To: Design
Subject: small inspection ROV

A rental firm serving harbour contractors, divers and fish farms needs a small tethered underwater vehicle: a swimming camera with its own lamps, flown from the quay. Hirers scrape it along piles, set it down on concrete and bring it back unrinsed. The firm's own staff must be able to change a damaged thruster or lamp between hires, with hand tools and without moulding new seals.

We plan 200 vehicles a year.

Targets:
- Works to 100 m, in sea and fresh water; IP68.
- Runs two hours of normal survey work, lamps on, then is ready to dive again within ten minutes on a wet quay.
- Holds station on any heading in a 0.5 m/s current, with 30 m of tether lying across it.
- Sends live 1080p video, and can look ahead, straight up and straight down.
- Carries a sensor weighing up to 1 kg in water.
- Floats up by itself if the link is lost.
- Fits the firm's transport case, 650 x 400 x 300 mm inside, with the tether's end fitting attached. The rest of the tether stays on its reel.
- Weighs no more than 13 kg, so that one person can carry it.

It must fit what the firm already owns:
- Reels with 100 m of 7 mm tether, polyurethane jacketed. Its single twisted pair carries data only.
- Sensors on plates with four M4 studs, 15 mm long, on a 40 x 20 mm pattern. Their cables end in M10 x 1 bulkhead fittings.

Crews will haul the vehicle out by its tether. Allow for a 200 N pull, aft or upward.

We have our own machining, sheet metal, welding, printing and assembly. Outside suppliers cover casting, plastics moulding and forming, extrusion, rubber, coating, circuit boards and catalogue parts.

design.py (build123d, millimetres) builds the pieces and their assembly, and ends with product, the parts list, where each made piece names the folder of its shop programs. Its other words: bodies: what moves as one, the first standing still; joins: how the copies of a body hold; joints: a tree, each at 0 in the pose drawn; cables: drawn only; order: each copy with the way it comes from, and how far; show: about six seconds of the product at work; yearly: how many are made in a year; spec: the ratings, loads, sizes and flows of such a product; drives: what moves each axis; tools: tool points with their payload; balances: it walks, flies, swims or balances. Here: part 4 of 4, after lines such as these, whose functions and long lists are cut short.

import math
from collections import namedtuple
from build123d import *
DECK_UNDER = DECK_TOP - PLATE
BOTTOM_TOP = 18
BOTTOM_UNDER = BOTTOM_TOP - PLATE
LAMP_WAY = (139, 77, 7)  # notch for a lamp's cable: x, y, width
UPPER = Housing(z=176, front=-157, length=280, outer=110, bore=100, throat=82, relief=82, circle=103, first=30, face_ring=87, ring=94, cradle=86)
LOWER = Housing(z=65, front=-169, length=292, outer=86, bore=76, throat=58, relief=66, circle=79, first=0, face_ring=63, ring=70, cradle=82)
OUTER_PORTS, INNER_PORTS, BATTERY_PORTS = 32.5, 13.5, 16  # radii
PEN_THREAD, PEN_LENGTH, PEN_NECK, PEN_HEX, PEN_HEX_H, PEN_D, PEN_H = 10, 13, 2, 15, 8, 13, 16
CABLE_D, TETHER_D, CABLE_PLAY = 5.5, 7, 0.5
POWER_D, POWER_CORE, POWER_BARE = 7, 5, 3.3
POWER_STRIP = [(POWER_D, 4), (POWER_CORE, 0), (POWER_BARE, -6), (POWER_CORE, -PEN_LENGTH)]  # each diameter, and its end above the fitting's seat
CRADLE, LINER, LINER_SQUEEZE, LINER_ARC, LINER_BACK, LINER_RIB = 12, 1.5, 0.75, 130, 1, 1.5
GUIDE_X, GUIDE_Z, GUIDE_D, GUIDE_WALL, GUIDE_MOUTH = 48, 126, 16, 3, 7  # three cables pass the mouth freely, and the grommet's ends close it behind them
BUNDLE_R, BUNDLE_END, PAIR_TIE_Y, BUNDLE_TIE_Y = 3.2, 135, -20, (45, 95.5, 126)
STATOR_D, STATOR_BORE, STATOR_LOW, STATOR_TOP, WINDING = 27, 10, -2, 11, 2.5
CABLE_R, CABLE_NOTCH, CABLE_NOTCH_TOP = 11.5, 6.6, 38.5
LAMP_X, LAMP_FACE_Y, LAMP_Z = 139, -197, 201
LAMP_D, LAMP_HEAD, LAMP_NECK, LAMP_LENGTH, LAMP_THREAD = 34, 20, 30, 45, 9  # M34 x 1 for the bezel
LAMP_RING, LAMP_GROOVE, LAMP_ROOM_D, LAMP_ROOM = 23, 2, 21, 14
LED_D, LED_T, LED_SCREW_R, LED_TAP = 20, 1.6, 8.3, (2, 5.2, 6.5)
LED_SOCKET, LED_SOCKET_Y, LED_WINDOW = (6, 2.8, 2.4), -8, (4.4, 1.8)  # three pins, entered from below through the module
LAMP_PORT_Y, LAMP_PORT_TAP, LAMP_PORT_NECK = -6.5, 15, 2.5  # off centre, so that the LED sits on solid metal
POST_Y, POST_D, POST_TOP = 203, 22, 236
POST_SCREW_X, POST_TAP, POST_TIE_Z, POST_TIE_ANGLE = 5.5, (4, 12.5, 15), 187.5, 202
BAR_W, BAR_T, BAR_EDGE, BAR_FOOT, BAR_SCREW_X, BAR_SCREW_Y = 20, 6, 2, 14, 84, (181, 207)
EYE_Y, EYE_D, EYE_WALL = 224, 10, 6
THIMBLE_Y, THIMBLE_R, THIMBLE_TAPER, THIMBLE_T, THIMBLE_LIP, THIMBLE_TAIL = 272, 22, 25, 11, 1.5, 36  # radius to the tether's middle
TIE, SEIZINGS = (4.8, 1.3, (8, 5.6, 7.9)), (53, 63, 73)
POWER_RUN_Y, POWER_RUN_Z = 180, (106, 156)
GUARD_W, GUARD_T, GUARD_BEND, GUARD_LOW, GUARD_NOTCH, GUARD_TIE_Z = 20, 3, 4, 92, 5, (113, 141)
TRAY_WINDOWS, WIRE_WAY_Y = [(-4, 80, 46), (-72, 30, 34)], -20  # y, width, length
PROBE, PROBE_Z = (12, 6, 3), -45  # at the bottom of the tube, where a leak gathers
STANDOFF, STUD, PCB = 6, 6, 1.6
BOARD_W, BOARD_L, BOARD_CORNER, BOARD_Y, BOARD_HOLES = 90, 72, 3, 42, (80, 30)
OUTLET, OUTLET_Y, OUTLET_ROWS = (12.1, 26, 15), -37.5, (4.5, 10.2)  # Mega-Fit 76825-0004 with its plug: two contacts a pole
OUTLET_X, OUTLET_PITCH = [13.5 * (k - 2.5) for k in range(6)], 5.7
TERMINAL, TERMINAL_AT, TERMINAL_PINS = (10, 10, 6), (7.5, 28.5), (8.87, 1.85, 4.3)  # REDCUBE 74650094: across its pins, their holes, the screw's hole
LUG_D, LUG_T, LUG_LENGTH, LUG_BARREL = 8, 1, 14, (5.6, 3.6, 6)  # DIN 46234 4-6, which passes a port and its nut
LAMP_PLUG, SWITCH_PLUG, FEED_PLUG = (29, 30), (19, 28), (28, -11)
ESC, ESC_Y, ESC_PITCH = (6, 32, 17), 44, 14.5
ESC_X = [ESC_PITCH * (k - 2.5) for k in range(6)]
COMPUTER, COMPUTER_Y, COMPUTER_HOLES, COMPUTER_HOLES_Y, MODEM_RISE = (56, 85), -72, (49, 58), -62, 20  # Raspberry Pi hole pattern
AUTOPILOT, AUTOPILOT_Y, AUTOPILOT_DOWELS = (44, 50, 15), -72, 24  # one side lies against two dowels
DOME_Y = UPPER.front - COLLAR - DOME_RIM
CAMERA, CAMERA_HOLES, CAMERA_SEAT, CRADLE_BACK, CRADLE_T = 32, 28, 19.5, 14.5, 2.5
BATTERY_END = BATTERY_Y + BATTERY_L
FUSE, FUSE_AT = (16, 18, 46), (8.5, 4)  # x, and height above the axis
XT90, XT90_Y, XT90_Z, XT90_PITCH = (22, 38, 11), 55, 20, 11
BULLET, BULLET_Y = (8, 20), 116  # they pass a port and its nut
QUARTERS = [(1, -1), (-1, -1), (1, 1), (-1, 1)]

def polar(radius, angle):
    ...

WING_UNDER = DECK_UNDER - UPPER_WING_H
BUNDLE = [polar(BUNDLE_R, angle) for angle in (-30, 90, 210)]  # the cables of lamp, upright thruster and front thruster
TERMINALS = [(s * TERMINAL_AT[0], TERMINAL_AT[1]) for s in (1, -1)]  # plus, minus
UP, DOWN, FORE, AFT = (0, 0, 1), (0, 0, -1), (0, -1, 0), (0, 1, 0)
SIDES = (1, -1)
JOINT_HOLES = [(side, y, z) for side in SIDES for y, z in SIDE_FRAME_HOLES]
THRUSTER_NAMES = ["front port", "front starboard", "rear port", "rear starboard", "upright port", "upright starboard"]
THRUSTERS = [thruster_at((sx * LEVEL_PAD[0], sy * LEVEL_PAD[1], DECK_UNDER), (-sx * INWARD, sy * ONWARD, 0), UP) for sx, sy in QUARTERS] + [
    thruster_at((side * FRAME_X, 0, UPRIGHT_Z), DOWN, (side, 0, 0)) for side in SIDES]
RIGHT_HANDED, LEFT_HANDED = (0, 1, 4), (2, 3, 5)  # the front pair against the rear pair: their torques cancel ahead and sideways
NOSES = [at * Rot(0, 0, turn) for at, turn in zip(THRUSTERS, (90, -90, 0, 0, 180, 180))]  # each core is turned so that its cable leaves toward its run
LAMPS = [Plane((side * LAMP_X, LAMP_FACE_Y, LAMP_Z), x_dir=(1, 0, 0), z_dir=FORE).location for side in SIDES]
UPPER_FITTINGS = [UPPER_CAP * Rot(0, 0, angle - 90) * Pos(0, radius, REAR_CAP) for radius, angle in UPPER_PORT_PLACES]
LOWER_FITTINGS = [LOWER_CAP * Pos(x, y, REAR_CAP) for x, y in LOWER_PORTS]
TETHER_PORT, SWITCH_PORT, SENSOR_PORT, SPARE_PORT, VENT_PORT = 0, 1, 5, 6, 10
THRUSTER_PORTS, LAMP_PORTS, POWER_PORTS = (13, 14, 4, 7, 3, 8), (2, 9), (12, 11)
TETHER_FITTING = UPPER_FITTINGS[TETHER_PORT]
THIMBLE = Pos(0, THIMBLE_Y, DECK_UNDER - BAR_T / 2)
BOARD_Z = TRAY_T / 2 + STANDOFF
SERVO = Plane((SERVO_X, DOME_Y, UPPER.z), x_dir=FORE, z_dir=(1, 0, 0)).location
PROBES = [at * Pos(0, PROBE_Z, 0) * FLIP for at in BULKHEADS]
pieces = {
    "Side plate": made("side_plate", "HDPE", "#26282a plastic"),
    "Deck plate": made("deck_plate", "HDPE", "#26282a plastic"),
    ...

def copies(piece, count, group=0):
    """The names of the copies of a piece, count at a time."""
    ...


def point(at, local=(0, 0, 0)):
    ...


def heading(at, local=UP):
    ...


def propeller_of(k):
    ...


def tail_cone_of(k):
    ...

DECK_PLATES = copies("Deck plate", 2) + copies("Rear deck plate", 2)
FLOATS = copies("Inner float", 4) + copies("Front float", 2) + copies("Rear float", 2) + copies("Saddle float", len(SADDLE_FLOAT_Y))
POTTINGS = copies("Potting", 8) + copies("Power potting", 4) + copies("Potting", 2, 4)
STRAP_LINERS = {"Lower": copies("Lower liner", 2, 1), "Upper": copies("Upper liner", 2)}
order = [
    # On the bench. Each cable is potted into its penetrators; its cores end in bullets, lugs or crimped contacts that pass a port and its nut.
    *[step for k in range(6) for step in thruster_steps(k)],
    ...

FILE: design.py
# The inserts are melted in, not pressed cold; the autopilot sits on foam tape, and the thermal pad clings by its own tack
joins = [
    *[[insert, f"Nozzle-{k + 1}", "press"] for k in range(6) for insert in copies("Pad insert", 4, k)],
    *[[bush, f"Thruster base-{k + 1}", "press"] for k in range(6) for bush in copies("Bush", 2, k)],
    *[[tail_cone_of(k), f"Nozzle-{k + 1}", "glue"] for k in range(6)],
    *[[f"{a}-{n}", f"{b}-{n}", how] for a, b, how, count in (
        ("Stator", "Thruster base", "glue", 6), ("Magnet ring", "Rotor base", "glue", 6), ("Shaft", "Rotor base", "press", 6),
        ("Block insert", "Fairing block", "press", 4), ("Corner float", "Inner float", "glue", 4), ("Tether potting", "Tether penetrator", "glue", 1),
        ("Lamp bracket", "Lamp body", "clamp", 2), ("Cradle liner", "Upper cradle", "glue", 2), ("Lower liner", "Lower cradle", "glue", 2),
        ("Shoulder float", "Fairing block", "glue", 4), ("Thermal pad", "Tray", "glue", 1), ("Autopilot", "Tray", "glue", 1), ("Pull loop", "Battery", "glue", 1),
        ("Main fuse", "Battery", "glue", 1), ("Battery pad", "Lower flange", "glue", 1),
        ("Strop", "Tether bar", "linked", 1), ("Strop", "Thimble", "linked", 1), ("Post cable tie", "Tether post", "tie", 1)) for n in range(1, count + 1)],
    *[[name, f"Penetrator-{n}", "glue"] for n, name in enumerate(POTTINGS, 1)],
    *[[liner, f"{size} strap-{n}", "glue"] for size, liners in STRAP_LINERS.items() for n, liner in enumerate(liners, 1)],
    *[[name, "Upper cradle-1", "tie"] for name in copies("Wing cable tie", 2)],
    *[[name, "Cable guard-1", "tie"] for name in copies("Guard cable tie", len(GUARD_TIE_Z))],
    *[[name, f"Upper cradle-{end + 1}", "snap"] for end in range(2) for name in copies("Grommet", 2, end)],
    *[[name, "Fairing-1", "glue"] for name in copies("Fairing block", 4) + FLOATS],
    ["Leak probe-1", "Front bulkhead-1", "glue"], ["Leak probe-2", "Rear bulkhead-1", "glue"],
    *[[name, "Power board-1", "solder"] for name in copies("Controller plug", 6) + copies("Supply terminal", 2)],
    *[[f"Barrel nut-{k + 1}", "Bottom plate-1" if z < BOTTOM_TOP else DECK_PLATES[QUARTERS.index((side, math.copysign(1, y)))], "press"] for k, (side, y, z) in enumerate(JOINT_HOLES)],
    *[[name, f"Rear deck plate-{k + 1}", "press"] for k in range(2) for name in copies("Bar insert", 2, k)],
    ["Cap dowel-1", "Upper flange-2", "press"], *[[name, "Tray-1", "press"] for name in copies("Tray dowel", 2)],
]


def lead(d, finish, *corners, bend=None):
    """A cable on the frame through these corners, each bent at this radius, or at a little over three diameters."""
    corners = [Vector(c) for c in corners]
    ways = [(b - a).normalized() for a, b in zip(corners, corners[1:])]
    stations = [(corners[0], ways[0])]
    for corner, before, after in zip(corners[1:], ways, ways[1:]):
        reach = (bend or 3.1 * d) * math.tan(math.radians(before.get_angle(after)) / 2)
        stations += [(corner - before * reach, before), (corner + after * reach, after)]
    stations.append((corners[-1], ways[-1]))
    stations = [s for s, following in zip(stations, stations[1:]) if (following[0] - s[0]).length > 1] + stations[-1:]
    return {"d": d, "finish": finish, "through": [["frame", [round(v, 2) for v in at], [round(v, 4) for v in way]] for at, way in stations]}


def inside(x, y, z):
    return x, y, UPPER.z + z


def plugged(at, height, side=1):
    """Up from an upright plug on the power board."""
    return [inside(side * at[0], BOARD_Y + at[1], z) for z in (BOARD_TOP, height)]


def through_port(fitting, y):
    """From a turn at y behind the cap, through the fitting, to just inside it."""
    at = fitting.position
    return (at.X, y, at.Z), (at.X, at.Y - PEN_LENGTH - 6, at.Z)


def guided(side, place, start):
    """From y = start through the ties, at one of the three places in the bundle that runs through the cradles' guides."""
    x, z = BUNDLE[place]
    return [(side * (GUIDE_X + x), y, GUIDE_Z + z) for y in (start, PAIR_TIE_Y, *BUNDLE_TIE_Y, BUNDLE_END) if y >= start]


def thruster_cable(k):
    side, port = (1, -1)[k % 2], UPPER_FITTINGS[THRUSTER_PORTS[k]]
    start, knee = point(NOSES[k], (CABLE_R, 0, STATOR_TOP + WINDING)), point(NOSES[k], (CABLE_R, 0, 37))
    run, turn = [([(side * 56, -132, knee.Z), *guided(side, 2, -105), (side * 44, 176, 111)], 176), ([(knee.X, knee.Y, 157.8)], 187),
                 ([(side * 47, 0, 131.5), *guided(side, 1, 35), (side * 52, 183, 132)], 183)][k // 2]
    x = side * ESC_X[3 + k // 2]
    return lead(CABLE_D, "black rubber", start, knee, *run, *through_port(port, turn), inside(x, 75, -11.7), inside(x, ESC_Y + ESC[1] / 2, -11.7))


def lamp_cables(k):
    """The cable from the lamp to the power board, and its three cores from the penetrator to the module's socket."""
    side, x, stem = SIDES[k], LAMP_WAY[0], PEN_LENGTH - LAMP_LENGTH
    wing = CRADLE / 2 - UPPER.cradle + CABLE_D / 2, WING_UNDER + CABLE_D / 2
    cable = lead(CABLE_D, "black rubber", point(LAMPS[k], (0, LAMP_PORT_Y, stem)), (side * x, wing[0], LAMP_Z + LAMP_PORT_Y), (side * x, *wing), (side * 54, *wing),
                 *guided(side, 0, -38), (side * 47, 189, 121), *through_port(UPPER_FITTINGS[LAMP_PORTS[k]], 189),
                 *[inside(side * LAMP_PLUG[0], y, BOARD_TOP + 3) for y in (90, BOARD_Y + LAMP_PLUG[1])])
    way = [(LAMP_PORT_Y, stem), (LAMP_PORT_Y, -LAMP_ROOM - 6), (LED_SOCKET_Y, -LAMP_ROOM - 1), (LED_SOCKET_Y, LED_T - LAMP_ROOM)]
    return [cable, *[lead(1.1, f"{colour} plastic", *[point(LAMPS[k], (1.2 * n, v, w)) for v, w in way]) for n, colour in ((-1, "red"), (0, "black"), (1, "yellow"))]]


def battery_leads(k):
    """Soft silicone leads, all in the dry: from the pack to its plug, the live one through the fuse, and on to the bullet in two folds, which let the plug come out at the front."""
    side, port, pin = SIDES[k], LOWER_FITTINGS[1 - k].position, XT90_PITCH / 2
    x, z = abs(port.X), port.Z - LOWER.z
    pack = [(pin, BATTERY_END + (FUSE[1], 0)[k], XT90_Z), (pin, XT90_Y - XT90[1] / 2, XT90_Z)]
    folds = [(pin, XT90_Y + XT90[1] / 2, XT90_Z), (pin, 124, XT90_Z), (3.5, 124, -29.5), (3.5, 25, -29.5), (29, 25, z), (29, 68, z), (x, 94, z), (x, BULLET_Y - BULLET[1] / 2, z)]
    return [lead(CABLE_D, ("red rubber", "black rubber")[k], *[(side * u, y, LOWER.z + w) for u, y, w in corners], bend=22) for corners in (pack, folds)]


def power_cable(k):
    """From the bullet to the power board: the sheathed length between the two cups, and at each end the steps to which it is stripped."""
    side, colour, (inlet, seat) = SIDES[k], ("red plastic", "black plastic")[k], TERMINALS[k]
    low, high = LOWER_FITTINGS[1 - k], UPPER_FITTINGS[POWER_PORTS[k]]
    ends = [[point(at, (0, 0, z)) for _, z in POWER_STRIP] for at in (low, high)]
    a, b = low.position, high.position
    run = [(a.X, POWER_RUN_Y, a.Z), *[(side * POWER_D / 2, POWER_RUN_Y, z) for z in POWER_RUN_Z], (b.X, POWER_RUN_Y, b.Z)]
    lug = [inside(inlet, y, BOARD_TOP + TERMINAL[2] + LUG_BARREL[0] / 2) for y in (97, BOARD_Y + seat + LUG_LENGTH)]
    return [lead(POWER_D, colour, ends[0][0], *run, ends[1][0]),
            *[lead(d, finish, *at[n:n + 2]) for at in ends for n, (d, finish) in enumerate([(POWER_CORE, colour), (POWER_BARE, "tin")])],
            lead(POWER_CORE, colour, ends[0][2], (a.X, BULLET_Y + BULLET[1] / 2, a.Z)), lead(POWER_CORE, colour, ends[1][2], through_port(high, 0)[1], *lug)]


def controller_leads(x, outlet):
    """Two leads a pole, from a speed controller up through the tray to its plug."""
    return [lead(2.6, finish, inside(x + s * 1.4, ESC_FRONT, z), inside(x + s * 1.4, ESC_FRONT - 10, z), inside(outlet + s * OUTLET_PITCH / 2, y, z),
                 *[inside(outlet + s * OUTLET_PITCH / 2, v, BOARD_TOP + row) for v in (y, BOARD_Y + OUTLET_Y - OUTLET[1] / 2)])
            for finish, y, z, row in zip(("black plastic", "red plastic"), (WIRE_WAY_Y + 2, WIRE_WAY_Y - 2), (-7.5, -11), OUTLET_ROWS) for s in (-1, 1)]


def tether_cable():
    """From the penetrator down beside the post, in a slack loop to the seizings, round the thimble, and up toward the surface."""
    at, (u, v), step = TETHER_FITTING.position, polar((POST_D + TETHER_D) / 2, POST_TIE_ANGLE), (180 + 2 * THIMBLE_TAPER) / 4
    half, turn = TETHER_D / 2, SEIZINGS[-1] + TIE[0] + THIMBLE_R
    throat = (THIMBLE_R - polar(half, THIMBLE_TAPER)[0]) / polar(1, THIMBLE_TAPER)[1]
    bight = [polar(THIMBLE_R / math.cos(math.radians(step / 2)), 180 - THIMBLE_TAPER + step * (k + 0.5)) for k in range(4)]
    eye = [(-half - 2 * THIMBLE_R, turn), (-half, turn), (-half, throat), *bight, (half, throat), (half, turn + 5)]
    return lead(TETHER_D, "#eef0a6 rubber", point(TETHER_FITTING, (0, 0, -PEN_LENGTH)), (0, at.Y + PEN_H + 5, at.Z), (u, POST_Y + v, at.Z), (u, POST_Y + v, 168), (-47, 262, 159),
                *[point(THIMBLE, (x, y, 0)) for x, y in eye], (20, 382, 200), (28, 382, 228), (38, 382, 252), (51, 382, 274), (80, 382, 308), bend=THIMBLE_R)


BOARD_TOP = BOARD_Z + PCB
ESC_FRONT, PILOT_REAR, PILOT_FRONT = ESC_Y - ESC[1] / 2, AUTOPILOT_Y + AUTOPILOT[1] / 2, AUTOPILOT_Y - AUTOPILOT[1] / 2
COMPUTER_FRONT, MODEM_Z = COMPUTER_Y - COMPUTER[1] / 2, BOARD_TOP + MODEM_RISE
PLUGS_TURN = COMPUTER_FRONT - 30  # the computer's plugs stand through the front bulkhead's window

# Rails
#   Battery, 14.8 V (16.8 V full), 63 A at most: pack, 80 A fuse, XT90 plug and 10 AWG leads to the bullets; two polyurethane-sheathed 6 mm2 cables,
#     potted and water-blocked in both rear caps; and lugs on the power board's 85 A terminals.
#   Switched rail, 14.8 V: the board's main transistors, which the sealed switch on the rear cap opens; that cuts all drives.
#     Six 38 A plugs and twin 14 AWG leads to the speed controllers (24 A each at full thrust, 29 A at the peak; the autopilot limits their sum to 60 A).
#     Each lamp (0.8 A) has a resettable 1.5 A fuse of its own, and the converter a 2 A fuse, so that a flooded lamp leaves the controls alive.
#   5 V, 3 A, from the converter on the power board: one pair to the computer, and on to modem and camera; one pair to the autopilot,
#     whose header feeds the servo and the sensors.
# Loads and inputs
#   Each thruster: three-core cable, potted into the stator, through its penetrator to its speed controller, which senses back-EMF and
#     takes pulses from the autopilot. The cores end in 3.5 mm bullet plugs, which pass the port, so that a thruster is changed with its cable.
#   Tilt servo, depth sensor, leak probes: leads to the autopilot. Lamps: three-core cables to the power board, dimmed by the autopilot;
#     out of the water each module turns itself down at 65 C.
#   Camera and autopilot: USB to the computer. Computer: Ethernet to the modem, and from there one pair of the tether.
cables = [
    *[thruster_cable(k) for k in range(6)],
    *lamp_cables(0), *lamp_cables(1),
    *battery_leads(0), *battery_leads(1), *power_cable(0), *power_cable(1),
    tether_cable(),
    lead(2.4, "blue plastic", point(TETHER_FITTING, (0, 0, -PEN_LENGTH)), inside(0, 0, OUTER_PORTS), inside(0, -15, MODEM_Z + 6), inside(0, COMPUTER_HOLES_Y + 32.5, MODEM_Z + 6)),
    *[wire for x, outlet in zip(ESC_X, OUTLET_X) for wire in controller_leads(x, outlet)],
    *[lead(1.6, "white plastic", inside(x, ESC_FRONT, -15.5), inside(x, 10, -15.5), inside(x / 2, -38, -15.5), inside(x / 2, PILOT_REAR, -15.5)) for x in ESC_X],
    lead(2, "blue plastic", point(UPPER_FITTINGS[SWITCH_PORT], (0, 0, -PEN_LENGTH)), inside(SWITCH_PLUG[0], 100, 27), *plugged(SWITCH_PLUG, 27)[::-1]),
    lead(2, "white plastic", point(UPPER_FITTINGS[SENSOR_PORT], (0, 0, -PEN_LENGTH)), inside(0, 0, -OUTER_PORTS), inside(0, -36, -12), inside(0, PILOT_REAR, -12)),
    lead(2.5, "grey plastic", *plugged(FEED_PLUG, 30), inside(13.5, WIRE_WAY_Y, 30), inside(13.5, WIRE_WAY_Y, -9), inside(13.5, PILOT_REAR, -9)),
    lead(2.5, "red plastic", *plugged(FEED_PLUG, 30, -1), inside(-14, -10, 30), inside(-13, -30, 16), inside(-13, -43, 16), inside(-22, -43, 16)),
    lead(2, "red plastic", inside(-24.5, -50, BOARD_TOP + 8.5), inside(-24.5, -50, MODEM_Z)),
    lead(2.4, "blue plastic", inside(-18, COMPUTER_FRONT, 16.5), inside(-18, PLUGS_TURN, 16.5), inside(-18, PLUGS_TURN, MODEM_Z + 1), inside(-18, COMPUTER_HOLES_Y - 32.5, MODEM_Z + 1)),
    lead(2, "black plastic", inside(18, COMPUTER_FRONT, 14), inside(18, PLUGS_TURN, 14), inside(18, PLUGS_TURN, -11), inside(18, PILOT_FRONT, -11)),
    lead(1.2, "orange plastic", *[point(SERVO, (x, 0, z)) for x, z in ((6.1, -11.9), (10.5, -11.9), (10.5, -22), (-11, -22))], inside(-21, -145, -13), inside(-15, -115, -13),
         inside(-15, PILOT_FRONT, -13)),
    lead(1.2, "white plastic", point(PROBES[0], (0, 0, PROBE[2])), inside(0, -110, PROBE_Z), inside(0, -110, -10), inside(0, PILOT_FRONT, -10)),
    lead(1.2, "white plastic", point(PROBES[1], (3.6, 0, PROBE[2])), inside(-3.6, 0, PROBE_Z), inside(-1.8, -30, -35), inside(-1.8, -38, -7), inside(-1.8, PILOT_REAR, -7)),
    {"d": 2, "finish": "white plastic", "through": [["frame", inside(0, COMPUTER_FRONT, 21), FORE], ["frame", inside(-4, -150, 19), (-0.6, -0.8, -0.2)],
                                                    ["frame", inside(-31, DOME_Y + 4, 2), (0, -1, -0.2)],
                                                    ["camera", inside(-CAMERA / 2, DOME_Y - CAMERA_SEAT - PCB / 2, 0), (1, 0, 0)]]},
]

PROPELLERS = [f"{name} propeller" for name in THRUSTER_NAMES]


def thrust(*turns):
    return {name: 360 * n * (1 if k in RIGHT_HANDED else -1) for k, (name, n) in enumerate(zip(PROPELLERS, turns))}


product = {
    "name": "Tethered underwater inspection ROV",
    "yearly": 200,
    "pieces": pieces,
    "bodies": {
        "frame": ["Bottom plate-1"],
        **{name: [propeller_of(k), *copies("Propeller screw", 2, k), *[f"{piece}-{k + 1}" for piece in ("Magnet ring", "Rotor base", "Shaft", "Shaft collar", "Collar screw")]]
           for k, name in enumerate(PROPELLERS)},
        "camera": ["Tilt servo output-1", "Camera cradle-1", "Spline screw-1", "Camera-1", *copies("Camera screw", 4)],
    },
    "joins": joins,
    "joints": [
        *[{"name": name, "type": "hinge", "on": "frame", "moves": name, "at": list(at.position), "axis": heading(at)} for name, at in zip(PROPELLERS, THRUSTERS)],
        {"name": "camera tilt", "type": "hinge", "on": "frame", "moves": "camera", "at": list(SERVO.position), "axis": [1, 0, 0], "range": [-90, 90]},
    ],
    "drives": [  # full thrust takes 0.5 N m and 24 A, in bursts; the peak is what a 30 A controller passes
        *[{"joint": name, "by": [f"Stator-{k + 1}", f"Magnet ring-{k + 1}"], "rated": 0.35, "peak": 0.6, "speed": 21000} for k, name in enumerate(PROPELLERS)],
        {"joint": "camera tilt", "by": ["Tilt servo case-1", "Tilt servo output-1"], "rated": 0.06, "peak": 0.18, "speed": 400},
    ],
    "tools": [{"on": "Camera-1", "at": [0, DOME_Y - CAMERA_SEAT - 13, UPPER.z], "payload_kg": 0}, {"on": "Bottom plate-1", "at": [0, 0, BOTTOM_UNDER], "payload_kg": 1}],
    "balances": True,
    "cables": cables,
    "order": order,
    "show": [
        {"light": True, "seconds": 0.5},
        {"move": {**thrust(0, 0, 0, 0, 3, 3), "camera tilt": 60}, "seconds": 1.5},  # dive, looking down
        {"move": {**thrust(4, 4, -4, -4, 4, 4), "camera tilt": 0}, "seconds": 1.5},  # run ahead
        {"move": {**thrust(7, 1, -7, -1, 4, 4), "camera tilt": -60}, "seconds": 1.5},  # turn on the spot, looking up
        {"move": {**thrust(7, 1, -7, -1, 0, 0), "camera tilt": 0}, "seconds": 1.5},  # rise
    ],
    "spec": {"grams": 11000, "size": [348, 570, 240], "volts": 14.8, "watts": 130, "run_hours": 2, "ip": 68, "depth_m": 100,
             "loads": [{"on": "Tether bar-1", "newtons": 200, "way": way, "at": [0, EYE_Y + EYE_D / 2, DECK_UNDER - BAR_T / 2]} for way in (AFT, UP)]},
}
